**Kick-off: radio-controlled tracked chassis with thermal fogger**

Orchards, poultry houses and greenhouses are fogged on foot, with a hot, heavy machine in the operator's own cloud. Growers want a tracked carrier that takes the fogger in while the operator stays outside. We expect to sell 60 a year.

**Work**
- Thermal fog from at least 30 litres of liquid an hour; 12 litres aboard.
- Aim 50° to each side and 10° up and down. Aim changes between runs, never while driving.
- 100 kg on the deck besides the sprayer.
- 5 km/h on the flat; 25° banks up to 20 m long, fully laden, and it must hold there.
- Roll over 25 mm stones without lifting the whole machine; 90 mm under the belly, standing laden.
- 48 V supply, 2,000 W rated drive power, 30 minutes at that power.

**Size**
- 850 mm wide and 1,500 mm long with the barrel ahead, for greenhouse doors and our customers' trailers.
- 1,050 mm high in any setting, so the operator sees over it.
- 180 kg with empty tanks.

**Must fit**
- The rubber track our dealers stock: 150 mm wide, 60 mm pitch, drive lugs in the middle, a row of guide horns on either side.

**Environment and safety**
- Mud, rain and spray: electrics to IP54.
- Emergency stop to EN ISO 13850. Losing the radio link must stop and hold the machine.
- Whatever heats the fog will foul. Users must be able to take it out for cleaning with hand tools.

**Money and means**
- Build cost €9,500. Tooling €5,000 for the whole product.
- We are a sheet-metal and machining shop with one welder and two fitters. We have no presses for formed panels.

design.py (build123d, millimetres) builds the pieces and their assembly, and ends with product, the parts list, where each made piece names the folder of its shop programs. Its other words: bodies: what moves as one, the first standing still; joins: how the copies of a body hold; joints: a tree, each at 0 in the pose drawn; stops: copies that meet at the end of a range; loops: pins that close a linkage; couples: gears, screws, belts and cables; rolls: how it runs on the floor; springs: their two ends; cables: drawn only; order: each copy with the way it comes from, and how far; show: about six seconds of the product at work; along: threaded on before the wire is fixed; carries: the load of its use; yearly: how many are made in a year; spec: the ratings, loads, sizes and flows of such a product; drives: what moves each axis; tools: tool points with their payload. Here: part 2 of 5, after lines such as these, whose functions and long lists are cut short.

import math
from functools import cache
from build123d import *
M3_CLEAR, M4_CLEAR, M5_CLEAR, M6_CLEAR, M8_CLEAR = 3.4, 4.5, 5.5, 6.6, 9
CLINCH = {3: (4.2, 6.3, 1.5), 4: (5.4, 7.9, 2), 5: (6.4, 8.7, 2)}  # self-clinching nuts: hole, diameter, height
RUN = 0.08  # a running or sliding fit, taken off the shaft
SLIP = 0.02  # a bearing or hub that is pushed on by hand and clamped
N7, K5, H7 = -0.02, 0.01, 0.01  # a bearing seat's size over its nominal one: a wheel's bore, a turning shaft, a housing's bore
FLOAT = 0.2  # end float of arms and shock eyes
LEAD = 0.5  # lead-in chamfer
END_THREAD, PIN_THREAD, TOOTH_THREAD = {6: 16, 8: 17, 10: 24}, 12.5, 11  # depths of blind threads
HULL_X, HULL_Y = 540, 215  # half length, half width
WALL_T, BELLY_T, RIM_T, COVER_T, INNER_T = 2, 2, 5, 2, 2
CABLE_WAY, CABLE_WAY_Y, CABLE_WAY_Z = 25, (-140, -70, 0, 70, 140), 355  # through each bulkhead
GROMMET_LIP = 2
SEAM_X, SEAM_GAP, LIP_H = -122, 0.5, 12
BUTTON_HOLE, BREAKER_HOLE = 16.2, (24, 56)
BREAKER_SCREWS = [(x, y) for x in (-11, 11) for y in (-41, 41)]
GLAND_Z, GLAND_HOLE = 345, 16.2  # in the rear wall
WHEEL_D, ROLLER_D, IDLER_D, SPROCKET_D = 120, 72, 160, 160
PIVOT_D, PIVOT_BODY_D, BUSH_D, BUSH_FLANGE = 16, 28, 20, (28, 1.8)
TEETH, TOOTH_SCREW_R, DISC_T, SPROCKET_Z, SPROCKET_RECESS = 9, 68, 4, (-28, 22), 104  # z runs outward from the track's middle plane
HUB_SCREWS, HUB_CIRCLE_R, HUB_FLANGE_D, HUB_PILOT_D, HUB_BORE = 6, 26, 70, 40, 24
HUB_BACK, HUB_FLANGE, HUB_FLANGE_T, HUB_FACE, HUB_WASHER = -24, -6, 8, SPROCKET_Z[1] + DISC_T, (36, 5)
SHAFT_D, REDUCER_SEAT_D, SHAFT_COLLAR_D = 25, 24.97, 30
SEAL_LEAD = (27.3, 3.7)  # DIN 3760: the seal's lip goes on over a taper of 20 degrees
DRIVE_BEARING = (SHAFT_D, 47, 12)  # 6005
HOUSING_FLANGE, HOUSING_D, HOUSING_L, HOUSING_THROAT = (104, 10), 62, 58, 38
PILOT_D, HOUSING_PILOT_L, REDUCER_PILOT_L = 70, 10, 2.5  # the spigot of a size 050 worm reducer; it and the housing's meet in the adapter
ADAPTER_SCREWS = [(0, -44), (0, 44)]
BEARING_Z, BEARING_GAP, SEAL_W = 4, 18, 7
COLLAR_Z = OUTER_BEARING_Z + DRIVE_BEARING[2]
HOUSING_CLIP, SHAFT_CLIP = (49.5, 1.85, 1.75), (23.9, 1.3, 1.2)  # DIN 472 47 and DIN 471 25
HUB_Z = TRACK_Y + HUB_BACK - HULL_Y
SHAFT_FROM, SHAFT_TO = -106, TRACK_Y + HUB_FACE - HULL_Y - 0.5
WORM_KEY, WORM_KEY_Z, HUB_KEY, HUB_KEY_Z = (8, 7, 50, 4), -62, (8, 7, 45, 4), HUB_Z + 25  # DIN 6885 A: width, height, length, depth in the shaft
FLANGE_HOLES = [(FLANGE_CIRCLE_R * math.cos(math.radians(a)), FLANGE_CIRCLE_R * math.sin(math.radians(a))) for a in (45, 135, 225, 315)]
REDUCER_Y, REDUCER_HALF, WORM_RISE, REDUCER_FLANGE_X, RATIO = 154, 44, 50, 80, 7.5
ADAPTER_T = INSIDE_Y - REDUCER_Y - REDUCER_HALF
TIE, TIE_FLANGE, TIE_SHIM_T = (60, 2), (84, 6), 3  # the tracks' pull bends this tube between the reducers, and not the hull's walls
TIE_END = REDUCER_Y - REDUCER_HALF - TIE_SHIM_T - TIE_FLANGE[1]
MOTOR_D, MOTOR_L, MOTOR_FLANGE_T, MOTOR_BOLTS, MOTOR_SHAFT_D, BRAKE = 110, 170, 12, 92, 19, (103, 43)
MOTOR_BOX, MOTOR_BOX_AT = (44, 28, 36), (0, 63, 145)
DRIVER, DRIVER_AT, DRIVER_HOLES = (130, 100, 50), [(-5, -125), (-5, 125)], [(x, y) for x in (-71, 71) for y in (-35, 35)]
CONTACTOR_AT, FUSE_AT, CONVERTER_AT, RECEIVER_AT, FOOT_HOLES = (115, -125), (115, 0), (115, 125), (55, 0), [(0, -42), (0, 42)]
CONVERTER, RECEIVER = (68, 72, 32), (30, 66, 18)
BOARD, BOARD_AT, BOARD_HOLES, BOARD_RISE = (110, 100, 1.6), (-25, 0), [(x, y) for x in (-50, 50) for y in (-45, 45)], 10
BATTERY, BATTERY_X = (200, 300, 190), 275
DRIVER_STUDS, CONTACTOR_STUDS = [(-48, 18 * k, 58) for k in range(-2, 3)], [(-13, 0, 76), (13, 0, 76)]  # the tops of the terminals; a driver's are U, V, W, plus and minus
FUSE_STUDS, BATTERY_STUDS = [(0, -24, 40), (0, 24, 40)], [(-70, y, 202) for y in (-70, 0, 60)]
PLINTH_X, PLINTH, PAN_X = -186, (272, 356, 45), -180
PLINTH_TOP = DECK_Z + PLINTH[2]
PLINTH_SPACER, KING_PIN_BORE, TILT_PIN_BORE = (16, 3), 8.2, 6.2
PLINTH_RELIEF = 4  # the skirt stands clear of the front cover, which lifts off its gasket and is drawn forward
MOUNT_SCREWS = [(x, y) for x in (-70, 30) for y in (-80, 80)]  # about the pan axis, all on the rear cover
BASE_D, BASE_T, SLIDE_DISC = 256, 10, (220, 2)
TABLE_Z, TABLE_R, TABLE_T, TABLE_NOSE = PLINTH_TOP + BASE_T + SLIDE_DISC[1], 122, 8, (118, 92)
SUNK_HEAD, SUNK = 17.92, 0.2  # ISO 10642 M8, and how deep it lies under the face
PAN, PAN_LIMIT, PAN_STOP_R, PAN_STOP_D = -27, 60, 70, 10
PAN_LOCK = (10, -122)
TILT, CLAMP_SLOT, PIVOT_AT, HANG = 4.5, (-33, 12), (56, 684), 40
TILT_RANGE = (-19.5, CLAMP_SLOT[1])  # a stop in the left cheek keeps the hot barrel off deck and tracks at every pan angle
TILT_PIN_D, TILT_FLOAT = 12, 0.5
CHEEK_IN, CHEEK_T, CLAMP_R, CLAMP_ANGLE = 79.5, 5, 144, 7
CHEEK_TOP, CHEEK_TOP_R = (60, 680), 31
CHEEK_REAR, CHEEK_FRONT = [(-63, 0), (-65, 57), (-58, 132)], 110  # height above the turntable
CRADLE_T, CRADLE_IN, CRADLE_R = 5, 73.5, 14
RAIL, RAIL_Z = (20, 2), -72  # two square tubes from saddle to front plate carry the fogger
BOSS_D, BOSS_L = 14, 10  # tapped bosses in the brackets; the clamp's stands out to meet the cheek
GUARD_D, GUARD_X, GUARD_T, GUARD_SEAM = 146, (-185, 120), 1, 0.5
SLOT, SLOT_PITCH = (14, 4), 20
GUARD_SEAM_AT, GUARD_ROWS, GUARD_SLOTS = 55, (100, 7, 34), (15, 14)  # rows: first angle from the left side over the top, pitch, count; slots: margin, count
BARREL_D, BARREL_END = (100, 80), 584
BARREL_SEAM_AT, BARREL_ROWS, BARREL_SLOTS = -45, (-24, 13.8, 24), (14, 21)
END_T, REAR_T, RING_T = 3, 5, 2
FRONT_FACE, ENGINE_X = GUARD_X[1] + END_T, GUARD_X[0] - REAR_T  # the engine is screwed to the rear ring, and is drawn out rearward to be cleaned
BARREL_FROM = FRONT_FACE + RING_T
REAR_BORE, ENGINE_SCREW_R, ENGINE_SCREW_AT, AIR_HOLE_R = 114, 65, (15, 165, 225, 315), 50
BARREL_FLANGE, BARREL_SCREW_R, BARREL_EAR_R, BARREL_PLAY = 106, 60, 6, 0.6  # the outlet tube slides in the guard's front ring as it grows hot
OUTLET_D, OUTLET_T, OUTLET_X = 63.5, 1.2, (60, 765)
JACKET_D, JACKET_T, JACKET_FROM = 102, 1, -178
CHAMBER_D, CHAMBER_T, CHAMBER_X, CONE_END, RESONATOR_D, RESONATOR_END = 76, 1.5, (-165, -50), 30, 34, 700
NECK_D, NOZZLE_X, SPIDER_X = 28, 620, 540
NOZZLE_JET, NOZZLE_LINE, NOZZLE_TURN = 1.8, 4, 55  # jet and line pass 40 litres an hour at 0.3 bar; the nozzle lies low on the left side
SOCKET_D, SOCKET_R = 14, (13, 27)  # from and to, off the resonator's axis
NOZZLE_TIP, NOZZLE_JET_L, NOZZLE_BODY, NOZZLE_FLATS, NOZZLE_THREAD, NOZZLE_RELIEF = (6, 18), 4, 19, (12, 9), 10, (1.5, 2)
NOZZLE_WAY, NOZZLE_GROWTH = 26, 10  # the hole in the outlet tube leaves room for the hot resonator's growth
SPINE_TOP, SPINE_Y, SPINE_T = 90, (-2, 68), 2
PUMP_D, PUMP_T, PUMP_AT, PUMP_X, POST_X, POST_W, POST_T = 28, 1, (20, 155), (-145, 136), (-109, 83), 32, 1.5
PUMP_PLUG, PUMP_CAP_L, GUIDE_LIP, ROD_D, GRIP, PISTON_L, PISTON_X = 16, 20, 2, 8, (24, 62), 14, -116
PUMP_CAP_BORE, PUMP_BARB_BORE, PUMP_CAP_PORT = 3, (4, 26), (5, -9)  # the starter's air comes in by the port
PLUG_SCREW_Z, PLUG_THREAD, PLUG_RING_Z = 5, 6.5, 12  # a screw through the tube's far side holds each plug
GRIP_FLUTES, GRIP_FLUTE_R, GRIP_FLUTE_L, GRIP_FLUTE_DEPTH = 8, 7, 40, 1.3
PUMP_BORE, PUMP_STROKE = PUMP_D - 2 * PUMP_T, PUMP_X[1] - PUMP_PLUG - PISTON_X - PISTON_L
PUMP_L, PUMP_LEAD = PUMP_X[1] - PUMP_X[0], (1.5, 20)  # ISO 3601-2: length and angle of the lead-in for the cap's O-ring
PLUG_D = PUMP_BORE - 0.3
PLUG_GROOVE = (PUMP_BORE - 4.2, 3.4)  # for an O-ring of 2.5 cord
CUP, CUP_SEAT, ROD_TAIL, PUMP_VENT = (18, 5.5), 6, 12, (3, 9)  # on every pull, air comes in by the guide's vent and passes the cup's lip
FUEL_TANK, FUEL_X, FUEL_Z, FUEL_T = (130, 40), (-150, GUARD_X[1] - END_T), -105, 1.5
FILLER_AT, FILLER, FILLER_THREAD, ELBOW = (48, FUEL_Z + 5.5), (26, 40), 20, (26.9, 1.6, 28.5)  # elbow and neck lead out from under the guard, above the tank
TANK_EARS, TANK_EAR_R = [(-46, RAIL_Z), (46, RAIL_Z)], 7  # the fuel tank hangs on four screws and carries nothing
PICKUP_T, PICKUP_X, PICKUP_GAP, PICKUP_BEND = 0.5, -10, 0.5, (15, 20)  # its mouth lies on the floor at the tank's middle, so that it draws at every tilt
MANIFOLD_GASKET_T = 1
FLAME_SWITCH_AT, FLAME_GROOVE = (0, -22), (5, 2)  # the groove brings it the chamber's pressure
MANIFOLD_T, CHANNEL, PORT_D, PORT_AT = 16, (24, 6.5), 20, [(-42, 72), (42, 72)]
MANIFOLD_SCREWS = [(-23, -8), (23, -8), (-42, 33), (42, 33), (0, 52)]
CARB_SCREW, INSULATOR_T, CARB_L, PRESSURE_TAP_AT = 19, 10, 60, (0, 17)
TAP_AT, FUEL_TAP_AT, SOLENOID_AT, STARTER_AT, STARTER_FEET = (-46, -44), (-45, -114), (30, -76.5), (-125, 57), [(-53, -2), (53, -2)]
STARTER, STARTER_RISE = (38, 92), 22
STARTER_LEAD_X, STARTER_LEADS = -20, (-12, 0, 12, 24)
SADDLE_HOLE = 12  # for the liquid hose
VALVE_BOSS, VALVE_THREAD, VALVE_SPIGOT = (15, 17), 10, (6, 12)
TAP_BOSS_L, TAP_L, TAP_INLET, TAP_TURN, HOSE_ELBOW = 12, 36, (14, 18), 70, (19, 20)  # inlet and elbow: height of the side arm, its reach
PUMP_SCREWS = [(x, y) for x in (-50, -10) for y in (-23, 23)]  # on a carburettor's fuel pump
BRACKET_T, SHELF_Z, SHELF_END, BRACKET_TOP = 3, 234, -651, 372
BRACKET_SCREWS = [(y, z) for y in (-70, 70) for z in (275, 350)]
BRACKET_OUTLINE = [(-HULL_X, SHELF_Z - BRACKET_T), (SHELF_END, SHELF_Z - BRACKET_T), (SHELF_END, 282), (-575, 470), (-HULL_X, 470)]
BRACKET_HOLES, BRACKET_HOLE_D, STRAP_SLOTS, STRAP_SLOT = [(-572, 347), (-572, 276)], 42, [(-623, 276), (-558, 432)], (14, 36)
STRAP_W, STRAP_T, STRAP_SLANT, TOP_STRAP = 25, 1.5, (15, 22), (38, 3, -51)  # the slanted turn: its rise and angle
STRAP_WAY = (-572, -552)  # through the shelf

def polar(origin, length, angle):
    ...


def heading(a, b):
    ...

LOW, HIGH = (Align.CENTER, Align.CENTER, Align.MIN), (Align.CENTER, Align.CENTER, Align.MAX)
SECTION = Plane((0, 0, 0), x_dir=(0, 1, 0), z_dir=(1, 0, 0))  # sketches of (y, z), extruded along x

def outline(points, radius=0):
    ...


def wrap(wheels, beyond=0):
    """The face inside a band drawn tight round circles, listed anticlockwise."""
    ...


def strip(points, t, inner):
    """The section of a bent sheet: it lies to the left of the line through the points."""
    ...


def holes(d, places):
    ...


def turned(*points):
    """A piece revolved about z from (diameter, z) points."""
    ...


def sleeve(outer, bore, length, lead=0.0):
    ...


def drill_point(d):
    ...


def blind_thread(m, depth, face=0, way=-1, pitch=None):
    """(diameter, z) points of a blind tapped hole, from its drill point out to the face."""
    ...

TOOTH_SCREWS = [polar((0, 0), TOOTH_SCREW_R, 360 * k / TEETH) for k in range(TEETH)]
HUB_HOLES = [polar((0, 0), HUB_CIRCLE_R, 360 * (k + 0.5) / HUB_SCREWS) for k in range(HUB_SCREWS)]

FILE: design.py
def make_sprocket_disc():
    with BuildPart() as disc:
        with BuildSketch():
            Circle(SPROCKET_D / 2)
            holes(HUB_PILOT_D + 0.3, [(0, 0)])
            holes(M6_CLEAR, TOOTH_SCREWS + HUB_HOLES)
        extrude(amount=DISC_T)
    return disc.part


def sprocket_hub_blank():
    pilot, back = HUB_PILOT_D - RUN, HUB_FLANGE - HUB_FLANGE_T
    return turned((HUB_BORE, HUB_BACK + LEAD), (HUB_BORE + 2 * LEAD, HUB_BACK), (HUB_PILOT_D - 2 * LEAD, HUB_BACK), (HUB_PILOT_D, HUB_BACK + LEAD), (HUB_PILOT_D, back),
                  (HUB_FLANGE_D - 2 * LEAD, back), (HUB_FLANGE_D, back + LEAD), (HUB_FLANGE_D, HUB_FLANGE), (pilot, HUB_FLANGE),
                  (pilot, HUB_FACE - LEAD), (pilot - 2 * LEAD, HUB_FACE), (HUB_BORE + 2 * LEAD, HUB_FACE), (HUB_BORE, HUB_FACE - LEAD))


def keyway_top(d, key):
    return d / 2 - key[3] + key[1] + 0.3


def make_sprocket_hub():
    with BuildPart() as hub:
        add(sprocket_hub_blank())
        with Locations(*HUB_HOLES):
            Hole(6 / 2)
        Box(keyway_top(HUB_BORE, HUB_KEY), HUB_KEY[0], 2 * HUB_FACE, align=(Align.MIN, Align.CENTER, Align.CENTER), mode=Mode.SUBTRACT)
    return hub.part


def make_hub_washer():
    return sleeve(HUB_WASHER[0], M8_CLEAR, HUB_WASHER[1])


def drive_shaft_blank(grinding=0.0):
    """z = 0 is the hull's outer face. The seats of reducer, bearings and seal are ground; the reducer and the hub slide on."""
    groove, width, _ = SHAFT_CLIP
    inner, end, seat, collar = SHAFT_D + grinding if grinding else REDUCER_SEAT_D, HUB_BORE - SLIP, SHAFT_D + (grinding or K5), SHAFT_COLLAR_D + grinding
    return turned((0, SHAFT_FROM), (inner - 2, SHAFT_FROM), (inner, SHAFT_FROM + 1), (inner, BEARING_Z - width), (groove, BEARING_Z - width), (groove, BEARING_Z), (seat, BEARING_Z),
                  (seat, COLLAR_Z), (collar, COLLAR_Z), (collar, HUB_Z - SEAL_LEAD[1] * (collar - SEAL_LEAD[0]) / (SHAFT_COLLAR_D - SEAL_LEAD[0])), (SEAL_LEAD[0], HUB_Z),
                  (end, HUB_Z), (end, SHAFT_TO - LEAD), (end - 2 * LEAD, SHAFT_TO), *blind_thread(8, END_THREAD[8], SHAFT_TO)[::-1])


def make_drive_shaft():
    with BuildPart() as shaft:
        add(drive_shaft_blank())
        for d, z, (width, _, length, depth) in ((SHAFT_D, WORM_KEY_Z, WORM_KEY), (HUB_BORE, HUB_KEY_Z, HUB_KEY)):
            with BuildSketch(Plane((d / 2 - depth, 0, z), x_dir=(0, 0, 1), z_dir=(1, 0, 0))):
                SlotOverall(length, width)
            extrude(amount=depth + 1, mode=Mode.SUBTRACT)
    return shaft.part


def bearing_housing_blank():
    seat, (groove, width, _), (flange, t), pilot = DRIVE_BEARING[1] + H7, HOUSING_CLIP, HOUSING_FLANGE, PILOT_D - RUN
    return turned((HOUSING_THROAT, -HOUSING_PILOT_L), (pilot - 2, -HOUSING_PILOT_L), (pilot, 1 - HOUSING_PILOT_L), (pilot, 0), (flange, 0), (flange, t - 1), (flange - 2, t),
                  (HOUSING_D, t), (HOUSING_D, HOUSING_L - 1), (HOUSING_D - 2, HOUSING_L), (seat + 1, HOUSING_L), (seat, HOUSING_L - 1), (seat, COLLAR_Z + width), (groove, COLLAR_Z + width),
                  (groove, COLLAR_Z), (seat, COLLAR_Z), (seat, BEARING_Z), (HOUSING_THROAT, BEARING_Z))


def make_bearing_housing():
    with BuildPart() as housing:
        add(bearing_housing_blank())
        with Locations(*FLANGE_HOLES):
            Hole(M8_CLEAR / 2)
        with Locations(*ADAPTER_SCREWS):
            Hole(M6_CLEAR / 2)
    return housing.part


def make_bearing_spacer():
    return sleeve(DRIVE_BEARING[1] - 0.2, 41, BEARING_GAP, 0.3)


def make_inner_bearing_spacer():
    return sleeve(31, SHAFT_D + 0.1, BEARING_GAP, 0.3)


def reducer_adapter_blank():
    d = HOUSING_FLANGE[0] + 4
    return turned((PILOT_D, LEAD), (PILOT_D + 2 * LEAD, 0), (d - 2 * LEAD, 0), (d, LEAD), (d, ADAPTER_T - LEAD), (d - 2 * LEAD, ADAPTER_T), (PILOT_D + 2 * LEAD, ADAPTER_T), (PILOT_D, ADAPTER_T - LEAD))


def make_reducer_adapter():
    with BuildPart() as ring:
        add(reducer_adapter_blank())
        for d, places in ((M8_CLEAR, FLANGE_HOLES), (6, ADAPTER_SCREWS)):
            with Locations(*places):
                Hole(d / 2)
    return ring.part


def make_tie_tube():
    return sleeve(TIE[0], TIE[0] - 2 * TIE[1], 2 * TIE_END)


def tie_face():
    with BuildSketch() as face:
        RectangleRounded(TIE_FLANGE[0], TIE_FLANGE[0], 12)
        holes(M8_CLEAR, FLANGE_HOLES)
    return face.sketch


def make_tie_flange():
    with BuildPart() as flange:
        with BuildSketch():
            add(tie_face())
            holes(TIE[0] - 4 * TIE[1], [(0, 0)])
        extrude(amount=TIE_FLANGE[1])
    return flange.part


def make_tie_shim():  # its thickness is chosen to fill the gap
    with BuildPart() as shim:
        with BuildSketch():
            add(tie_face())
            holes(PILOT_D + 0.3, [(0, 0)])
        extrude(amount=TIE_SHIM_T)
    return shim.part


MOTOR_HOLES = [(y * MOTOR_BOLTS / 2, z * MOTOR_BOLTS / 2) for y in (-1, 1) for z in (-1, 1)]


def make_reducer_case():
    """Size 050 worm reducer. The output axis is y; the worm lies above it along x."""
    with BuildPart() as case:
        with Locations((0, 0, 12)):
            Box(120, 70, 144)
        fillet(case.edges().filter_by(Axis.Y), 14)
        Cylinder(50, 2 * REDUCER_HALF, rotation=(90, 0, 0))
        Cylinder((PILOT_D - SLIP) / 2, 2 * (REDUCER_HALF + REDUCER_PILOT_L), rotation=(90, 0, 0))
        with BuildSketch(SECTION.offset(REDUCER_FLANGE_X)):
            with Locations((0, WORM_RISE)):
                RectangleRounded(MOTOR_D, MOTOR_D, 8)
                holes(8, MOTOR_HOLES)
        extrude(amount=-14)
        with Locations((40, 0, WORM_RISE)):
            Cylinder(32, 60, rotation=(0, 90, 0))
        Cylinder(44, 36, rotation=(90, 0, 0), mode=Mode.SUBTRACT)
        Cylinder(20.05, 2 * (REDUCER_HALF + REDUCER_PILOT_L), rotation=(90, 0, 0), mode=Mode.SUBTRACT)
        with Locations(SECTION.location * Pos(0, WORM_RISE)):
            add(turned((0, -52.2), (20.1, -52.2), (20.1, -36.2), (36, -36.2), (36, 36.2), (30.1, 36.2), (30.1, REDUCER_FLANGE_X - 4), (70.1, REDUCER_FLANGE_X - 4), (70.1, REDUCER_FLANGE_X),
                       (0, REDUCER_FLANGE_X)), mode=Mode.SUBTRACT)
        for s in (-1, 1):
            with Locations(*[(x, s * (REDUCER_HALF - 8), z) for x, z in FLANGE_HOLES]):
                Cylinder(8 / 2, 16, rotation=(90, 0, 0), mode=Mode.SUBTRACT)
    return case.part


def make_reducer_worm():
    with BuildPart() as worm:
        add(turned((0, -52), (20, -52), (20, -36), (32, -36), (32, 36), (30, 36), (30, REDUCER_FLANGE_X - 5), (MOTOR_SHAFT_D, REDUCER_FLANGE_X - 5), (MOTOR_SHAFT_D, 39), (0, 39)))
        with Locations((0, 0, 39)):
            Box(12.3, 6, 40, align=(Align.MIN, Align.CENTER, Align.MIN), mode=Mode.SUBTRACT)
    return worm.part


def make_reducer_wheel():
    half = [(66.5, 12), (46, 12), (46, 17.8), (40, 17.8), (40, REDUCER_HALF + 2), (SHAFT_D + 0.02, REDUCER_HALF + 2)]
    with BuildPart() as wheel:
        add(turned(*[(d, -z) for d, z in half[::-1]], *half))
        Box(keyway_top(SHAFT_D, WORM_KEY), WORM_KEY[0], 100, align=(Align.MIN, Align.CENTER, Align.CENTER), mode=Mode.SUBTRACT)
    return wheel.part


def make_motor_case():
    """The flange face is z = 0, and the shaft points to -z."""
    with BuildPart() as case:
        with BuildSketch():
            RectangleRounded(MOTOR_D, MOTOR_D, 8)
            holes(M8_CLEAR, MOTOR_HOLES)
        extrude(amount=MOTOR_FLANGE_T)
        Cylinder(MOTOR_D / 2 - 1, MOTOR_L, align=LOW)
        Cylinder(35, 3, align=HIGH)
        with Locations(MOTOR_BOX_AT):
            Box(*MOTOR_BOX)
        add(turned((0, -3), (20.1, -3), (20.1, 14), (98, 14), (98, MOTOR_L - 14), (20.1, MOTOR_L - 14), (20.1, MOTOR_L), (0, MOTOR_L)), mode=Mode.SUBTRACT)
    return case.part


def make_motor_stator():
    return turned((66, 24), (90, 24), (90, 40), (98, 40), (98, 130), (90, 130), (90, 146), (66, 146), (66, 130), (58, 130), (58, 40), (66, 40))


def make_motor_rotor():
    with BuildPart() as rotor:
        add(turned((0, -40), (MOTOR_SHAFT_D, -40), (MOTOR_SHAFT_D, -3), (20, -3), (20, 14.2), (26, 14.2), (26, 40), (56, 40), (56, 130), (26, 130), (26, MOTOR_L - 14.2), (20, MOTOR_L - 14.2),
                   (20, MOTOR_L + 2), (76, MOTOR_L + 2), (76, MOTOR_L + 9), (0, MOTOR_L + 9)))
        with Locations((0, 0, -38)):
            Box(12, 6, 32, align=(Align.MIN, Align.CENTER, Align.MIN))
    return rotor.part


def make_motor_brake():
    d, length = BRAKE
    return turned((80, 0), (d, 0), (d, length - 3), (d - 6, length), (0, length), (0, 9.3), (80, 9.3))


# ---- Electrics

def footed(size, foot, places, t=4):
    """A cased unit on a foot plate with screw holes."""
    with BuildPart() as unit:
        with BuildSketch():
            RectangleRounded(*foot, 3)
            holes(M4_CLEAR, places)
        extrude(amount=t)
        with BuildSketch():
            RectangleRounded(*size[:2], 2)
        extrude(amount=size[2])
    return unit.part


def make_motor_driver():
    with BuildPart() as driver:
        add(footed(DRIVER, (DRIVER[0] + 24, DRIVER[1]), DRIVER_HOLES))
        with Locations((15, 0, DRIVER[2])), GridLocations(0, 11, 1, 8):
            Box(DRIVER[0] - 50, 6, 20, mode=Mode.SUBTRACT)
        with Locations(*DRIVER_STUDS):
            Cylinder(5, 8, align=HIGH)
    return driver.part


def make_contactor():
    with BuildPart() as contactor:
        add(footed((30, 30, 10), (30, 96), FOOT_HOLES))
        Cylinder(27, 62, align=LOW)
        with Locations(*CONTACTOR_STUDS):
            Cylinder(5, 14, align=HIGH)
    return contactor.part


def make_fuse_holder():
    with BuildPart() as holder:
        add(footed((32, 70, 30), (32, 96), FOOT_HOLES))
        with Locations(*FUSE_STUDS):
            Cylinder(5, 10, align=HIGH)
    return holder.part


def make_converter():
    with BuildPart() as converter:
        add(footed(CONVERTER, (50, 96), FOOT_HOLES))
        with Locations((0, 0, CONVERTER[2])), GridLocations(0, 9, 1, 7):
            Box(70, 4, 12, mode=Mode.SUBTRACT)
    return converter.part


def make_receiver():
    return footed(RECEIVER, (22, 96), FOOT_HOLES)


def make_battery():
    with BuildPart() as battery:
        Box(*BATTERY, align=LOW)
        fillet(battery.edges(), 5)
        with Locations(*BATTERY_STUDS):
            Cylinder(9, 12, align=HIGH)
    return battery.part


def make_control_board():
    with BuildPart() as board:
        with BuildSketch():
            Rectangle(*BOARD[:2])
            holes(3.2, BOARD_HOLES)
        extrude(amount=BOARD[2])
    return board.part


def make_stop_button():
    return turned((0, -30), (15, -30), (15, -10), (16, -10), (16, 0), (20, 0), (20, 5), (13, 5), (13, 8), (0, 8))


def make_stop_head():
    with BuildPart() as head:
        add(turned((0, 8), (13, 8), (13, 12), (27, 12), (27, 24), (0, 24)))
        fillet(head.edges().group_by(Axis.Z)[-1], 6)
    return head.part


def make_start_button():
    return turned((0, -26), (14, -26), (14, -12), (16, -12), (16, 0), (19, 0), (19, 1.5), (16, 3), (13, 3), (13, 2), (12, 2), (12, 4), (0, 4))


def make_panel_nut():
    with BuildPart() as nut:
        with BuildSketch():
            RegularPolygon(19 / 2, 6, major_radius=False)
            holes(16, [(0, 0)])
        extrude(amount=4)
    return nut.part


def make_main_switch():
    with BuildPart() as switch:
        with BuildSketch():
            RectangleRounded(32, 92, 3)
            holes(M3_CLEAR, BREAKER_SCREWS)
        extrude(amount=3)
        Box(BREAKER_HOLE[0] - 1, BREAKER_HOLE[1] - 1, 30, align=HIGH)
        with Locations((0, -14, 0)):
            Cone(15, 13, 14, align=LOW)
        with Locations((0, 22, 0)):
            Box(24, 26, 8, align=LOW)
    return switch.part


def make_aerial():
    return turned((0, -12), (16, -12), (16, 0), (40, 0), (40, 8), (32, 14), (0, 14))


def make_charge_socket():
    return turned((0, -16), (13, -16), (13, -10), (16, -10), (16, 0), (21, 0), (21, 2), (18, 2), (18, 9), (0, 9))


def make_cable_gland():
    with BuildPart() as gland:
        add(turned((10, -8), (16, -8), (16, 0), (15, 0), (15, 5.5), (21, 5.5), (21, 19), (15, 25), (10, 25)))
        with BuildSketch():
            RegularPolygon(19 / 2, 6, major_radius=False)
            holes(10, [(0, 0)])
        extrude(amount=3.5)
    return gland.part


def grommet(hole, bore, flange, bead, panel):
    """The panel lies under z = 0, between the flange and the bead."""
    far = -panel - GROMMET_LIP
    return turned((bore, far), (bead - 2, far), (bead, -panel), (hole, -panel), (hole, 0), (flange, 0), (flange, GROMMET_LIP), (bore, GROMMET_LIP))


def make_bulkhead_grommet():
    return grommet(CABLE_WAY, 19, 31, 31, INNER_T)


# ---- Pan and tilt mount

def make_plinth():
    x, y, height = PLINTH[0] / 2, PLINTH[1] / 2, PLINTH[2]
    bend = 2 * COVER_T
    with BuildPart() as plinth:
        extrude(SECTION * strip([(y, 0), (y, height), (-y, height), (-y, 0)], COVER_T, COVER_T), amount=x - bend - 1, both=True)
        extrude(Plane.XZ * strip([(x, 0), (x, height), (-x, height), (-x, 0)], COVER_T, COVER_T), amount=y - bend - 1, both=True)
        with Locations((0, y - COVER_T / 2, 0), (0, COVER_T / 2 - y, 0)):
            Box(2 * x, COVER_T, height - bend - 2, align=LOW)
        with Locations((SEAM_X - SEAM_GAP - PLINTH_X, 0, 0)):
            Box(*PLINTH[:2], PLINTH_RELIEF, align=(Align.MIN, Align.CENTER, Align.MIN), mode=Mode.SUBTRACT)
        with Locations(*[(PAN_X - PLINTH_X + a, b, height) for a, b in MOUNT_SCREWS]):
            Hole(M8_CLEAR / 2, COVER_T)
        with Locations((PAN_X - PLINTH_X, 0, height)):
            Hole(12 / 2, COVER_T)
    return plinth.part


def make_plinth_spacer():
    return sleeve(PLINTH_SPACER[0], PLINTH_SPACER[0] - 2 * PLINTH_SPACER[1], PLINTH[2] - COVER_T)


def pan_stop_arc():
    return CenterArc((0, 0), PAN_STOP_R, -PAN_LIMIT, 2 * PAN_LIMIT, mode=Mode.PRIVATE)


def make_pan_base():
    with BuildPart() as base:
        with BuildSketch():
            Circle(BASE_D / 2)
            SlotArc(pan_stop_arc(), PAN_STOP_D + 1, mode=Mode.SUBTRACT)
            holes(8, [(0, 0)])
        extrude(amount=BASE_T)
        with Locations(*[(*p, BASE_T) for p in MOUNT_SCREWS]):
            CounterSinkHole(M8_CLEAR / 2, SUNK_HEAD / 2 + SUNK, counter_sink_angle=90)
    return base.part


def make_slide_disc():
    with BuildPart() as disc:
        with BuildSketch():
            Circle(SLIDE_DISC[0] / 2)
            holes(BUSH_D + 0.4, [(0, 0)])
            holes(PAN_STOP_D + 0.2, [(PAN_STOP_R, 0)])
        extrude(amount=SLIDE_DISC[1])
    return disc.part


def make_turntable():
    with BuildPart() as table:
        with BuildSketch() as flat:
            Circle(TABLE_R)
            Rectangle(TABLE_NOSE[0], 2 * TABLE_NOSE[1], align=(Align.MIN, Align.CENTER))
            with Locations(PAN_LOCK):
                Circle(13)
            fillet([v for v in flat.vertices() if abs(v.Y) > 50], 6)
            holes(BUSH_D, [(0, 0)])
            holes(8, [PAN_LOCK])
            holes(PAN_STOP_D, [(PAN_STOP_R, 0)])
        extrude(amount=TABLE_T)
    return table.part


KING_PIN_L = TABLE_Z + TABLE_T + BUSH_FLANGE[1] + FLOAT - PLINTH_TOP - BASE_T


def make_king_pin():
    return sleeve(PIVOT_D - RUN, KING_PIN_BORE, KING_PIN_L, 0.3)


def cheek_plate(travel, slot):
    foot = TABLE_Z + TABLE_T
    rear = [(x, foot + z) for x, z in CHEEK_REAR]
    lean = [heading(CHEEK_TOP, p) + s * math.degrees(math.acos(CHEEK_TOP_R / math.dist(CHEEK_TOP, p))) for p, s in (((CHEEK_FRONT, foot), 1), (rear[-1], -1))]
    with BuildPart() as cheek:
        with BuildSketch() as flat:
            with BuildLine():
                Polyline(polar(CHEEK_TOP, CHEEK_TOP_R, lean[1]), *rear[::-1], (CHEEK_FRONT, foot), polar(CHEEK_TOP, CHEEK_TOP_R, lean[0]))
                ThreePointArc(*[polar(CHEEK_TOP, CHEEK_TOP_R, a) for a in (lean[0], 90, lean[1])])
            make_face()
            fillet([v for v in flat.vertices() if foot + 1 < v.Y < rear[-1][1] + 1], 40)
            holes(TILT_PIN_D, [PIVOT_AT])
            SlotArc(CenterArc(PIVOT_AT, CLAMP_R, 270 - CLAMP_ANGLE + travel[0], travel[1] - travel[0], mode=Mode.PRIVATE), slot, mode=Mode.SUBTRACT)
        extrude(amount=CHEEK_T)
    return cheek.part


def make_cheek():
    return cheek_plate(CLAMP_SLOT, M8_CLEAR)


def make_stop_cheek():
    return cheek_plate(TILT_RANGE, TILT_PIN_D + 0.5)


TILT_PIN_L = CHEEK_IN + CHEEK_T + TILT_FLOAT - CRADLE_IN - CRADLE_T
CLAMP_AT = polar((0, HANG), CLAMP_R, 270 - CLAMP_ANGLE - TILT)
FUEL_BOTTOM, FUEL_TOP = FUEL_Z - FUEL_TANK[1] / 2, FUEL_Z + FUEL_TANK[1] / 2


def make_tilt_pin():
    d = TILT_PIN_D - RUN
    return turned((TILT_PIN_BORE, 0), (d - 0.6, 0), (d, 0.3), (d, TILT_PIN_L), (15, TILT_PIN_L), (15, TILT_PIN_L + 1.5), (TILT_PIN_BORE, TILT_PIN_L + 1.5))


def make_fogger_bracket():
    """One of the two that carry the fogger by its rails."""
    with BuildPart() as bracket:
        with BuildSketch():
            add(wrap([(at, CRADLE_R) for at in ((0, HANG), CLAMP_AT, (-CLAMP_AT[0], CLAMP_AT[1]))]))
            holes(BOSS_D + 0.2, [(0, HANG), CLAMP_AT])
        extrude(amount=CRADLE_T)
    return bracket.part


RAIL_X = (FUEL_X[0] + END_T, GUARD_X[1])


def make_fogger_rail():
    side, wall = RAIL
    with BuildPart() as rail:
        with BuildSketch(SECTION.offset(RAIL_X[0])):
            RectangleRounded(side, side, 1.5 * wall)
            RectangleRounded(side - 2 * wall, side - 2 * wall, wall / 2, mode=Mode.SUBTRACT)
        extrude(amount=RAIL_X[1] - RAIL_X[0])
    return rail.part


def make_pivot_boss():
    return sleeve(BOSS_D, 6, BOSS_L, 0.3)


def make_clamp_boss():
    return sleeve(BOSS_D, 8, BOSS_L + CHEEK_IN - CRADLE_IN - CRADLE_T, 0.3)


# ---- Fogger

def tube(d, wall, start, end):
    with BuildPart() as part:
        with BuildSketch(SECTION.offset(start)):
            Circle(d / 2)
            Circle(d / 2 - wall, mode=Mode.SUBTRACT)
        extrude(amount=end - start)
    return part.part


def slot_row(start, slots, row):
    return [start + slots[0] + SLOT_PITCH * (k + row % 2 / 2) for k in range(slots[1])]


def barrel_radius(x):
    return (BARREL_D[0] + (BARREL_D[1] - BARREL_D[0]) * (x - BARREL_FROM) / (BARREL_END - BARREL_FROM)) / 2


def slotted_guard(start, end, radius, seam, rows, slots):
    """A rolled shell along x: two staves, each with a row of slots, are patterned round between the plain edges of its seam."""
    def stave(angle, places=()):
        with BuildPart() as part:
            with BuildSketch(Plane.XY.rotated((-angle / 2, 0, 0))):
                add(outline([(start, radius(start) - GUARD_T), (end, radius(end) - GUARD_T), (end, radius(end)), (start, radius(start))]))
            revolve(axis=Axis.X, revolution_arc=angle)
            if places:
                with BuildSketch(Plane.XZ):
                    with Locations(*[(x, 0) for x in places]):
                        SlotOverall(*SLOT)
                extrude(amount=-radius(start) - 1, mode=Mode.SUBTRACT)
        return part.faces().sort_by(lambda face: math.atan2(face.center().Z, face.center().Y))

    (first, pitch, count), gap = rows, math.degrees(GUARD_SEAM / radius(start)) / 2
    limits = [seam + gap, first - pitch / 2, first + (count - 0.5) * pitch, seam + 360 - gap]
    staves = [stave(pitch, slot_row(start, slots, row))[1:-1] for row in (0, 1)]
    pattern = [(staves[row % 2], first + row * pitch) for row in range(count)]
    pattern += [(stave(limits[1] - limits[0])[:-1], sum(limits[:2]) / 2), (stave(limits[3] - limits[2])[1:], sum(limits[2:]) / 2)]
    return Solid(Shell([face.moved(Rot(angle, 0, 0)) for faces, angle in pattern for face in faces]))


def make_body_guard():
    return slotted_guard(*GUARD_X, lambda x: GUARD_D / 2, GUARD_SEAM_AT, GUARD_ROWS, GUARD_SLOTS)


def make_barrel_guard():
    return slotted_guard(BARREL_FROM, BARREL_END, barrel_radius, BARREL_SEAM_AT, BARREL_ROWS, BARREL_SLOTS)


def make_barrel_ring():
    with BuildPart() as ring:
        with BuildSketch():
            Circle(BARREL_D[1] / 2 - GUARD_T - 0.1)
            holes(OUTLET_D + BARREL_PLAY, [(0, 0)])
        extrude(amount=RING_T)
    return ring.part


BARREL_SCREWS = [polar((0, 0), BARREL_SCREW_R, 90 * k) for k in range(4)]
ENGINE_SCREWS = [polar((0, 0), ENGINE_SCREW_R, a) for a in ENGINE_SCREW_AT]


def make_barrel_flange():
    with BuildPart() as flange:
        with BuildSketch():
            Circle(BARREL_FLANGE / 2)
            with PolarLocations(0, 2, angular_range=180):
                SlotCenterToCenter(2 * BARREL_SCREW_R, 2 * BARREL_EAR_R)
            holes(BARREL_D[0] - 4 * GUARD_T, [(0, 0)])
            holes(M4_CLEAR, BARREL_SCREWS)
        extrude(amount=RING_T)
    return flange.part


def end_face():
    with BuildSketch() as face:
        Circle(GUARD_D / 2)
        add(outline([(SPINE_Y[0], 0), (SPINE_Y[1], 0), (SPINE_Y[1], SPINE_TOP), (SPINE_Y[0], SPINE_TOP)], 2 * SPINE_T))
    return face.sketch


def manifold_face():
    return wrap([((0, 0), 32), (PORT_AT[1], 26), (PORT_AT[0], 26)])


def channel_face():
    with BuildSketch() as channel:
        for port in PORT_AT:
            SlotCenterPoint((port[0] / 2, port[1] / 2), port, CHANNEL[0])
        fillet([v for v in channel.vertices() if abs(v.X) < 0.01 and v.Y > 0], 2)
    return channel.sketch


def make_rear_plate():
    with BuildPart() as plate:
        with BuildSketch():
            add(end_face())
            add(manifold_face())
            holes(NECK_D - 2 * CHAMBER_T, [(0, 0)])
            holes(5, MANIFOLD_SCREWS)
            holes(M5_CLEAR, ENGINE_SCREWS)
            holes(12, [polar((0, 0), AIR_HOLE_R, a) for a in range(180, 361, 30)])
        extrude(amount=REAR_T)
    return plate.part

def make_rear_ring():
    with BuildPart() as ring:
        with BuildSketch():
            add(end_face())
            holes(REAR_BORE, [(0, 0)])
            holes(5, ENGINE_SCREWS)
        extrude(amount=REAR_T)
    return ring.part


def tank_end():
    return outline([(s * FUEL_TANK[0] / 2, z) for s, z in ((-1, FUEL_BOTTOM), (1, FUEL_BOTTOM), (1, 0), (-1, 0))], 2 * FUEL_T)


def shoulders():
    """Where the rails end, on saddle and front plate."""
    return outline([(s * (CRADLE_IN + 1.5), z) for s, z in ((-1, FUEL_TOP + 0.5), (1, FUEL_TOP + 0.5), (1, -50), (-1, -50))], 2 * FUEL_T)


def make_front_plate():
    with BuildPart() as plate:
        with BuildSketch():
            add(end_face())
            add(tank_end())
            add(shoulders())
            holes(OUTLET_D + 0.2, [(0, 0)])
            holes(VALVE_BOSS[0] + 0.2, [SOLENOID_AT])
            holes(BOSS_D + 0.2, [TAP_AT])
            holes(M5_CLEAR, TANK_EARS)
            holes(CLINCH[4][0], BARREL_SCREWS)
        extrude(amount=END_T)
    return plate.part


def make_tank_saddle():
    with BuildPart() as saddle:
        with BuildSketch():
            add(shoulders())
            holes(GUARD_D, [(0, 0)])
            holes(CLINCH[5][0], TANK_EARS)
            holes(SADDLE_HOLE, [SOLENOID_AT])
        extrude(amount=END_T)
    return saddle.part


def make_saddle_grommet():
    return grommet(SADDLE_HOLE, 8, 16, SADDLE_HOLE + 1.2, END_T)


def make_fuel_tank():
    with BuildPart() as tank:
        with BuildSketch(SECTION.offset(FUEL_X[0])):
            with Locations((0, FUEL_Z)):
                RectangleRounded(*FUEL_TANK, 2 * FUEL_T)
                RectangleRounded(FUEL_TANK[0] - 2 * FUEL_T, FUEL_TANK[1] - 2 * FUEL_T, FUEL_T, mode=Mode.SUBTRACT)
        extrude(amount=FUEL_X[1] - FUEL_X[0])
    return tank.part


def fuel_tank_wall(ear_hole):
    with BuildSketch() as wall:
        with Locations((0, FUEL_Z)):
            RectangleRounded(*FUEL_TANK, 2 * FUEL_T)
        for y, z in TANK_EARS:
            SlotCenterPoint((y, FUEL_TOP), (y, z), 2 * TANK_EAR_R)
        holes(ear_hole, TANK_EARS)
    return wall.sketch


def make_fuel_tank_end():
    with BuildPart() as end:
        extrude(fuel_tank_wall(CLINCH[5][0]), amount=END_T)
    return end.part


def make_fuel_tank_back():
    with BuildPart() as back:
        with BuildSketch():
            add(fuel_tank_wall(M5_CLEAR))
            holes(VALVE_BOSS[0] + 0.2, [FUEL_TAP_AT])
            holes(ELBOW[0] - 2 * ELBOW[1], [FILLER_AT])
        extrude(amount=END_T)
    return back.part


PICKUP_FROM = FUEL_X[0] - END_T + VALVE_BOSS[1] + VALVE_SPIGOT[1] - 8
PICKUP_DROP = FUEL_TAP_AT[1] - FUEL_BOTTOM - FUEL_T - PICKUP_GAP - NOZZLE_LINE / 2
PICKUP_LEGS = (PICKUP_X - PICKUP_FROM - PICKUP_DROP / math.tan(math.radians(PICKUP_BEND[0])), PICKUP_DROP / math.sin(math.radians(PICKUP_BEND[0])))


def make_fuel_pickup():
    (angle, radius), knee = PICKUP_BEND, (PICKUP_LEGS[0], 0)
    with BuildPart() as pickup:
        with BuildLine(Plane.XZ):
            FilletPolyline((0, 0), knee, polar(knee, PICKUP_LEGS[1], -angle), radius=radius)
        with BuildSketch(SECTION):
            Circle(NOZZLE_LINE / 2)
            Circle(NOZZLE_LINE / 2 - PICKUP_T, mode=Mode.SUBTRACT)
        sweep()
    return pickup.part


def make_valve_boss():
    """A valve screws in at z = 0; the spigot takes a hose over it, or the fuel pick-up inside."""
    (d, length), (spigot, reach), (_, *thread) = VALVE_BOSS, VALVE_SPIGOT, blind_thread(10, VALVE_THREAD, pitch=1)
    throat = (NOZZLE_LINE, thread[0][1] - drill_point(thread[0][0] - NOZZLE_LINE))
    return turned(throat, *thread, (d, 0), (d, -length), (spigot, -length), (spigot, -length - reach), (NOZZLE_LINE, -length - reach))


def make_tap_boss():
    return sleeve(BOSS_D, 8, TAP_BOSS_L, 0.3)


def make_filler_elbow():
    d, wall, radius = ELBOW
    with BuildPart() as elbow:
        with BuildSketch():
            Circle(d / 2)
            Circle(d / 2 - wall, mode=Mode.SUBTRACT)
        revolve(axis=Axis((radius, 0, 0), (0, 1, 0)), revolution_arc=90)
    return elbow.part


def make_filler_boss():
    (d, length), core = FILLER, FILLER_THREAD - 1.5
    return turned((core, 0), (d, 0), (d, length - 0.3), (d - 0.6, length), (FILLER_THREAD, length), (FILLER_THREAD, length - VALVE_THREAD), (core, length - VALVE_THREAD))


def make_filler_plug():
    with BuildPart() as plug:
        add(turned((0, -5.5), (FILLER_THREAD, -5.5), (FILLER_THREAD, 0), (25, 0), (25, 2), (0, 2)))
        with BuildSketch():
            RegularPolygon(19 / 2, 6, major_radius=False)
        extrude(amount=6)
    return plug.part


def make_spine():
    foot = [math.sqrt(GUARD_D ** 2 / 4 - y ** 2) for y in (0, SPINE_Y[1] - SPINE_T)]
    with BuildPart() as spine:
        line = [(SPINE_Y[1], foot[1]), (SPINE_Y[1], SPINE_TOP), (SPINE_Y[0], SPINE_TOP), (SPINE_Y[0], foot[0])]
        extrude(SECTION.offset(GUARD_X[0]) * strip(line, SPINE_T, SPINE_T), amount=GUARD_X[1] - GUARD_X[0], dir=(1, 0, 0))
        with Locations(*[(-62 + 15 * k, 50, SPINE_TOP) for k in range(11)]):
            Hole(9 / 2, SPINE_T)
        with Locations(*[(STARTER_AT[0] + x, STARTER_AT[1] + y, SPINE_TOP) for x, y in STARTER_FEET]):
            Hole(CLINCH[4][0] / 2, SPINE_T)
    return spine.part


def make_outlet_tube():
    with BuildPart() as outlet:
        add(tube(OUTLET_D, OUTLET_T, *OUTLET_X))
        with Locations((NOZZLE_X + NOZZLE_GROWTH / 2, 0, 0)):
            Cylinder(NOZZLE_WAY / 2, OUTLET_D, align=HIGH, mode=Mode.SUBTRACT)
    return outlet.part


def make_cooling_jacket():
    return tube(JACKET_D, JACKET_T, JACKET_FROM, OUTLET_X[0] - RING_T)


def make_jacket_ring():
    return sleeve(JACKET_D, OUTLET_D - 2 * OUTLET_T, RING_T)


def make_intake_neck():
    return tube(NECK_D, CHAMBER_T, ENGINE_X, CHAMBER_X[0] - END_T)


def make_chamber_head():
    return sleeve(CHAMBER_D, NECK_D - 2 * CHAMBER_T, END_T)


def make_combustion_chamber():
    return tube(CHAMBER_D, CHAMBER_T, *CHAMBER_X)


CONE_R, CONE_LINE = 3.5, [(CHAMBER_D / 2, 0.4), (22, CONE_END - CHAMBER_X[1]), (RESONATOR_D / 2 - CHAMBER_T, CONE_END - CHAMBER_X[1])]


def make_chamber_cone():
    with BuildPart() as cone:
        revolve(Plane.XZ * strip(CONE_LINE, CHAMBER_T, CONE_R), axis=Axis.Z)
    return cone.part


def make_resonator():
    with BuildPart() as pipe:
        add(tube(RESONATOR_D, CHAMBER_T, CONE_END, RESONATOR_END))
        with Locations((NOZZLE_X, 0, 0)):
            Cylinder(SOCKET_D / 2, RESONATOR_D, align=HIGH, mode=Mode.SUBTRACT)
    return pipe.part


def make_nozzle_socket():
    return sleeve(SOCKET_D - RUN, 8, SOCKET_R[1] - SOCKET_R[0], 0.3)


def fog_nozzle_blank():
    """It screws into its socket as far as z = 0, and its bore runs straight through, for a cleaning wire."""
    (tip, reach), (under, relief) = NOZZLE_TIP, NOZZLE_RELIEF
    top, step = NOZZLE_BODY + NOZZLE_THREAD, NOZZLE_JET_L - reach
    return turned((NOZZLE_JET, -reach), (tip, -reach), (tip, -NOZZLE_THREAD - 1), (8, -NOZZLE_THREAD), (8, -relief), (8 - under, -relief), (8 - under, 0), (SOCKET_D, 0), (SOCKET_D, NOZZLE_BODY),
                  (10 - under, NOZZLE_BODY), (10 - under, NOZZLE_BODY + relief), (10, NOZZLE_BODY + relief), (10, top - 1), (8, top), (NOZZLE_LINE, top),
                  (NOZZLE_LINE, step), (NOZZLE_JET, step - drill_point(NOZZLE_LINE - NOZZLE_JET)))


def make_fog_nozzle():
    with BuildPart() as nozzle:
        add(fog_nozzle_blank())
        with BuildSketch(Plane.XY.offset(NOZZLE_BODY)):
            with GridLocations(NOZZLE_FLATS[0] + SOCKET_D, 0, 2, 1):
                Rectangle(SOCKET_D, SOCKET_D)
        extrude(amount=-NOZZLE_FLATS[1], mode=Mode.SUBTRACT)
    return nozzle.part


def make_resonator_spider():
    with BuildPart() as spider:
        with BuildSketch():
            Circle(RESONATOR_D / 2 + 4)
            with PolarLocations(0, 3, 90):
                Rectangle(OUTLET_D, 7, align=(Align.MIN, Align.CENTER))
            Circle(OUTLET_D / 2 - OUTLET_T - 0.3, mode=Mode.INTERSECT)
            holes(RESONATOR_D + 0.2, [(0, 0)])
        extrude(amount=RING_T)
    return spider.part


CARB_SCREWS = [(y + s * CARB_SCREW, z) for y, z in PORT_AT for s in (-1, 1)]


def flame_groove():
    with BuildSketch() as groove:
        SlotCenterPoint((0, FLAME_SWITCH_AT[1] / 2 - 4), FLAME_SWITCH_AT, FLAME_GROOVE[0])
    return groove.sketch


def make_intake_manifold():
    """The channel opens at z = MANIFOLD_T, toward the rear plate."""
    with BuildPart() as manifold:
        with BuildSketch():
            add(manifold_face())
            holes(PORT_D, PORT_AT)
            holes(M5_CLEAR, MANIFOLD_SCREWS)
            holes(5, CARB_SCREWS)
            holes(10, [(0, 0)])
            holes(8, [PRESSURE_TAP_AT, FLAME_SWITCH_AT])
        extrude(amount=MANIFOLD_T)
        for face, depth in ((channel_face(), CHANNEL[1]), (flame_groove(), FLAME_GROOVE[1])):
            extrude(Plane.XY.offset(MANIFOLD_T) * face, amount=depth, dir=(0, 0, -1), mode=Mode.SUBTRACT)
    return manifold.part


def make_manifold_gasket():
    with BuildPart() as gasket:
        with BuildSketch():
            add(manifold_face())
            add(channel_face(), mode=Mode.SUBTRACT)
            holes(M5_CLEAR, MANIFOLD_SCREWS)
        extrude(amount=MANIFOLD_GASKET_T)
    return gasket.part


def carburettor_face():
    with BuildSketch() as face:
        SlotOverall(2 * CARB_SCREW + 16, 32)
        holes(PORT_D, [(0, 0)])
        holes(M5_CLEAR, [(-CARB_SCREW, 0), (CARB_SCREW, 0)])
    return face.sketch


def make_carburettor_insulator():
    with BuildPart() as insulator:
        extrude(carburettor_face(), amount=INSULATOR_T)
    return insulator.part


def block(x, y, z, radius=0):
    """A box between pairs of limits, with its edges rounded."""
    with BuildPart() as part:
        with Locations((sum(x) / 2, sum(y) / 2, sum(z) / 2)):
            Box(x[1] - x[0], y[1] - y[0], z[1] - z[0])
        if radius:
            fillet(part.edges(), radius)
    return part.part


def make_carburettor_body():
    """The flange is x = 0; air comes in from -x."""
    with BuildPart() as body:
        extrude(SECTION * carburettor_face(), amount=CARB_L, dir=(-1, 0, 0))
        with Locations((-30, 0, 12)):
            Cylinder(13, 26, align=LOW)
        with Locations((-42, 0, 22), (-18, 0, 22)):
            Cylinder(5, 56, rotation=(90, 0, 0))
        add(block((-50, -10), (-14, 14), (12, 30), 2))
        add(tube(28, 13, -CARB_L, 8 - CARB_L), mode=Mode.SUBTRACT)
    return body.part


def make_intake_valve_plate():
    with BuildPart() as plate:
        with BuildSketch(SECTION.offset(-CARB_L)):
            Circle(14)
            with PolarLocations(9, 10):
                Circle(2, mode=Mode.SUBTRACT)
        extrude(amount=2)
        with BuildSketch(SECTION.offset(2 - CARB_L)):
            Circle(2)
        extrude(amount=3)
        with BuildSketch(SECTION.offset(4 - CARB_L)):
            Circle(7)
        extrude(amount=1)
    return plate.part


def make_intake_diaphragm():
    return tube(24, 10, 2 - CARB_L, 2.5 - CARB_L)


def make_carburettor_pump():
    with BuildPart() as pump:
        add(block((-54, -6), (-22, 22), (-31, -16), 2))
        add(block((-58, -2), (-27, 27), (-38, -30), 2))
        with Locations((-10, -16, -37)):
            Cylinder(4, 19, align=HIGH)
        with Locations(*[(*p, -30) for p in PUMP_SCREWS]):
            Cylinder(3.3, 13, align=LOW, mode=Mode.SUBTRACT)
    return pump.part


def make_carburettor_screw():
    with BuildPart() as head:
        add(turned((0, 0), (6, 0), (6, 3), (0, 3)))
        fillet(head.edges().group_by(Axis.Z)[-1], 1.5)
        with Locations((0, 0, 3)):
            Box(0.8, 6, 1, align=HIGH, mode=Mode.SUBTRACT)
    return head.part


def make_carburettor_bowl():
    with BuildPart() as bowl:
        with Locations((-34, 0, -38)):
            Cylinder(14, 28, align=HIGH)
        fillet(bowl.edges().group_by(Axis.Z)[0], 6)
    return bowl.part


def make_carburettor_top_cover():
    with BuildPart() as cover:
        add(block((-60, -6), (-20, 20), (38, 62), 4))
        add(block((-66, 0), (-25, 25), (56, 79), 5))
        add(block((-57, -9), (-17, 17), (42, 70)), mode=Mode.SUBTRACT)
        with Locations((-33, 0, 65)), GridLocations(9, 50, 6, 2):
            Box(3, 3, 8, mode=Mode.SUBTRACT)
    return cover.part


def make_carburettor_air_cover():
    with BuildPart() as cover:
        add(block((-88, -CARB_L), (-28, 28), (-42, 34), 5))
        add(block((-82, -CARB_L), (-22, 22), (-70, -36), 5))
        add(block((-85, -CARB_L), (-24, 24), (-14, 14)), mode=Mode.SUBTRACT)
        add(block((-78, -64), (-16, 16), (-70, 0)), mode=Mode.SUBTRACT)
    return cover.part


def hexagon(across, start, height):
    with BuildPart() as prism:
        with BuildSketch(Plane.XY.offset(start)):
            RegularPolygon(across / 2, 6, major_radius=False)
        extrude(amount=height)
    return prism.part


def make_spark_plug():
    with BuildPart() as plug:
        add(turned((0, -12), (2, -12), (2, -9.5), (10, -9.5), (10, 0), (14, 0), (14, 14), (10, 15), (10, 36), (4, 37), (4, 44), (0, 44)))
        add(hexagon(16, 6, 7))
    return plug.part


def make_check_valve():
    with BuildPart() as valve:
        add(turned((3, -9), (8, -9), (8, 0), (11, 0), (11, 20), (5, 21), (5, 30), (3, 30)))
        add(hexagon(11, 0, 5))
    return valve.part


def valve(d, length, side):
    """A small valve on an M10 x 1 stem, with a hose barb at its end and its coil or spindle to one side."""
    with BuildPart() as body:
        add(turned((4, -9), (10, -9), (10, 0), (d, 0), (d, length), (6, length + 1), (6, length + 10), (4, length + 10)))
        with Locations((0, 3, length - side[0] / 2 - 1)):
            Cylinder(side[0] / 2, side[1], rotation=(-90, 0, 0), align=LOW)
    return body.part


def make_dosing_tap():
    """It stands on an M8 stud; the liquid comes in by the barb at its side, and leaves by the M10 x 1 end."""
    (height, reach), end = TAP_INLET, TAP_L + NOZZLE_THREAD
    with BuildPart() as tap:
        add(turned((0, -9), (8, -9), (8, 0), (15, 0), (15, TAP_L), (10, TAP_L), (10, end), (4, end), (4, height - 2), (0, height - 2)))
        with Locations((0, 3, TAP_L - 5)):
            Cylinder(4, 10, rotation=(-90, 0, 0), align=LOW)
        with Locations(Location((0, 0, height), (0, -90, 0))):
            add(turned((0, 3), (6, 3), (6, reach), (0, reach)))
            Cylinder(2, reach, align=LOW, mode=Mode.SUBTRACT)
    return tap.part


def make_hose_elbow():
    """Its swivel nut begins at z = 0, and its arm points along x."""
    (height, reach), seat = HOSE_ELBOW, NOZZLE_THREAD - 2
    with BuildPart() as elbow:
        add(chamfered_hexagon(14, seat + 3))
        Cylinder(5.5, height + 6, align=LOW)
        with Locations(Location((0, 0, height), (0, 90, 0))):
            Cylinder(5, reach, align=LOW)
            Cylinder(2, reach, align=LOW, mode=Mode.SUBTRACT)
        add(turned((0, 0), (10, 0), (10, seat), (4, seat), (4, height + 2.5), (0, height + 2.5)), mode=Mode.SUBTRACT)
    return elbow.part


def make_flame_switch():
    with BuildPart() as switch:
        add(turned((2, -9), (8, -9), (8, 0), (11, 0), (11, 18), (20, 20), (20, 34), (10, 36), (10, 40), (0, 40), (0, 18), (2, 18)))
        add(plain_nut(4, 12, 6))
    return switch.part


def make_dosing_knob():
    with BuildPart() as knob:
        with Locations((0, 13, TAP_L - 5)):
            Cylinder(8, 9, rotation=(-90, 0, 0), align=LOW)
        fillet(knob.edges().filter_by(GeomType.CIRCLE), 2)
    return knob.part


def make_solenoid_valve():
    return valve(16, 24, (20, 24))


def make_starter_module():
    with BuildPart() as module:
        with Locations((0, 0, STARTER_RISE)):
            Cylinder(STARTER[0] / 2, STARTER[1], rotation=(0, 90, 0))
        fillet(module.edges().filter_by(GeomType.CIRCLE), 5)
        with Locations(*[(STARTER_LEAD_X + x, 0, STARTER_RISE) for x in STARTER_LEADS]):
            Cylinder(4, STARTER[0] / 2 + 4, rotation=(-90, 0, 0), align=LOW)
        add(block((-40, 40), (-8, 6), (0, 8)))
        with BuildSketch():
            with Locations((0, STARTER_FEET[0][1])):
                RectangleRounded(118, 14, 3)
            holes(M4_CLEAR, STARTER_FEET)
        extrude(amount=4)
    return module.part


PLUG_SCREWS = (PLUG_SCREW_Z, PUMP_L - PLUG_SCREW_Z)


def pump_tube_blank():
    """z = 0 is the rear mouth, by which the piston's cup and the cap's ring go in."""
    length, angle = PUMP_LEAD
    return turned((PUMP_BORE + 2 * length * math.tan(math.radians(angle)), 0), (PUMP_D, 0), (PUMP_D, PUMP_L), (PUMP_BORE, PUMP_L), (PUMP_BORE, length))


def make_pump_tube():
    """The screw holes are deburred inside, as cup and ring pass one of them."""
    with BuildPart() as barrel:
        add(pump_tube_blank())
        with Locations(*[(0, 0, z) for z in PLUG_SCREWS]):
            Cylinder(M4_CLEAR / 2, PUMP_D, rotation=(0, 90, 0), align=LOW, mode=Mode.SUBTRACT)
    return barrel.part


def make_pump_post():
    """The pump's axis is the x axis."""
    leg = PUMP_AT[1] - SPINE_TOP
    with BuildPart() as post:
        with BuildSketch(SECTION):
            for r, mode in ((PUMP_D / 2 + POST_T, Mode.ADD), (PUMP_D / 2, Mode.SUBTRACT)):
                Circle(r, mode=mode)
                Rectangle(2 * r, leg, align=(Align.CENTER, Align.MAX), mode=mode)
        extrude(amount=POST_W / 2, both=True)
    return post.part


def pump_cap_blank():
    """z = 0 is the tube's end, and the plug points to +z."""
    barb, (groove, width), (bore, depth) = -PUMP_CAP_L - 10, PLUG_GROOVE, PUMP_BARB_BORE
    a, b = PLUG_RING_Z - width / 2, PLUG_RING_Z + width / 2
    step = [(PUMP_CAP_BORE, barb + depth + drill_point(bore - PUMP_CAP_BORE)), (bore, barb + depth)]
    return turned(*step, (bore, barb), (6, barb), (6, -PUMP_CAP_L), (PUMP_D - 4, -PUMP_CAP_L), (PUMP_D, 2 - PUMP_CAP_L), (PUMP_D, 0), (PLUG_D, 0), (PLUG_D, a), (groove, a), (groove, b),
                  (PLUG_D, b), (PLUG_D, PUMP_PLUG - 1), (PLUG_D - 1, PUMP_PLUG), (PUMP_CAP_BORE, PUMP_PLUG))


def make_pump_cap():
    with BuildPart() as cap:
        add(pump_cap_blank())
        with Locations((0, 0, PUMP_CAP_PORT[1])):
            Cylinder(PUMP_CAP_PORT[0] / 2, PUMP_D, rotation=(90, 0, 0), align=LOW, mode=Mode.SUBTRACT)
        with Locations(Location((0, 0, PLUG_SCREW_Z), (0, 90, 0))):
            add(turned(*blind_thread(4, PLUG_THREAD, PLUG_D / 2), (0, PLUG_D / 2)), mode=Mode.SUBTRACT)
    return cap.part


def pump_guide_blank():
    return turned((ROD_D + 0.2, -GUIDE_LIP), (PUMP_D, -GUIDE_LIP), (PUMP_D, 0), (PLUG_D, 0), (PLUG_D, PUMP_PLUG - 1), (PLUG_D - 1, PUMP_PLUG), (ROD_D + 0.2, PUMP_PLUG))


def make_pump_guide():
    with BuildPart() as guide:
        add(pump_guide_blank())
        with Locations((0, 0, PLUG_SCREW_Z)):
            Cylinder(4 / 2, PUMP_D, rotation=(0, -90, 0), align=LOW, mode=Mode.SUBTRACT)
        with Locations((0, PUMP_VENT[1], 0)):
            Hole(PUMP_VENT[0] / 2)
    return guide.part


ROD_THREAD, PISTON_THREAD = 2 * ROD_D, ROD_TAIL + PISTON_L + 2
ROD_X = (PISTON_X - ROD_TAIL, PUMP_X[1] + GUIDE_LIP + ROD_THREAD)


def make_pump_rod():
    return turned((0, 0), (ROD_D, 0), (ROD_D, ROD_X[1] - ROD_X[0]), (0, ROD_X[1] - ROD_X[0]))


def make_pump_piston():
    """The cup lies on its spigot, behind a washer and a nut."""
    d = PUMP_BORE - 0.4
    return turned((ROD_D, 0), (CUP[0] - 2 * LEAD, 0), (CUP[0], LEAD), (CUP[0], CUP_SEAT), (d, CUP_SEAT), (d, PISTON_L), (ROD_D, PISTON_L))


def make_piston_cup():
    """Its lips point to -z, the pressure side."""
    (bore, width), lip = CUP, PUMP_BORE + 0.8
    return turned((bore, 0), (bore + 2.4, 0), (bore + 4, width - 2), (lip - 2.8, 0), (lip, 0), (PUMP_BORE - 0.4, width), (bore, width))


def make_pump_cap_ring():
    with BuildPart() as ring:
        Torus(PUMP_BORE / 2 - 1.05, 1.25)
    return ring.part


def pump_grip_blank():
    d, length = GRIP
    with BuildPart() as grip:
        add(turned((d - 2, 0), (d, length), (0, length), *blind_thread(8, ROD_THREAD + 2, 0, 1)))
        fillet(grip.edges().group_by(Axis.Z)[-1], 4)
    return grip.part


GRIP_FLUTE_AT = GRIP[0] / 2 - GRIP_FLUTE_DEPTH + GRIP_FLUTE_R


def make_pump_grip():
    with BuildPart() as grip:
        add(pump_grip_blank())
        with BuildSketch(Plane.XY.offset(GRIP[1])):
            with PolarLocations(GRIP_FLUTE_AT, GRIP_FLUTES):
                Circle(GRIP_FLUTE_R)
        extrude(amount=-GRIP_FLUTE_L, mode=Mode.SUBTRACT)
    return grip.part


# ---- Tanks and transmitter

def make_bracket_cheek():
    with BuildPart() as cheek:
        with BuildSketch():
            add(outline(BRACKET_OUTLINE, 2))
            holes(BRACKET_HOLE_D, BRACKET_HOLES)
            with Locations(*STRAP_SLOTS):
                RectangleRounded(*STRAP_SLOT, 2, mode=Mode.SUBTRACT)
        extrude(amount=BRACKET_T)
    return cheek.part


def make_bracket_shelf():
    under = SHELF_Z - BRACKET_T
    with BuildPart() as shelf:
        extrude(Plane.XZ * strip([(SHELF_END, under), (-HULL_X, under), (-HULL_X, BRACKET_TOP)], BRACKET_T, BRACKET_T), amount=HULL_Y - BRACKET_T, both=True)
        with BuildSketch(SECTION.offset(-HULL_X - BRACKET_T)):
            with Locations(*BRACKET_SCREWS):
                Circle(M8_CLEAR / 2)
            with Locations((0, GLAND_Z)):
                Circle(16)
        with BuildSketch(Plane.XY.offset(under)):
            with Locations((STRAP_WAY[0], TOP_STRAP[2])):
                RectangleRounded(STRAP_WAY[1] - STRAP_WAY[0] - 4, TOP_STRAP[0] + 6, 2, align=(Align.MIN, Align.CENTER))
        extrude(amount=BRACKET_T, mode=Mode.SUBTRACT)
    return shelf.part
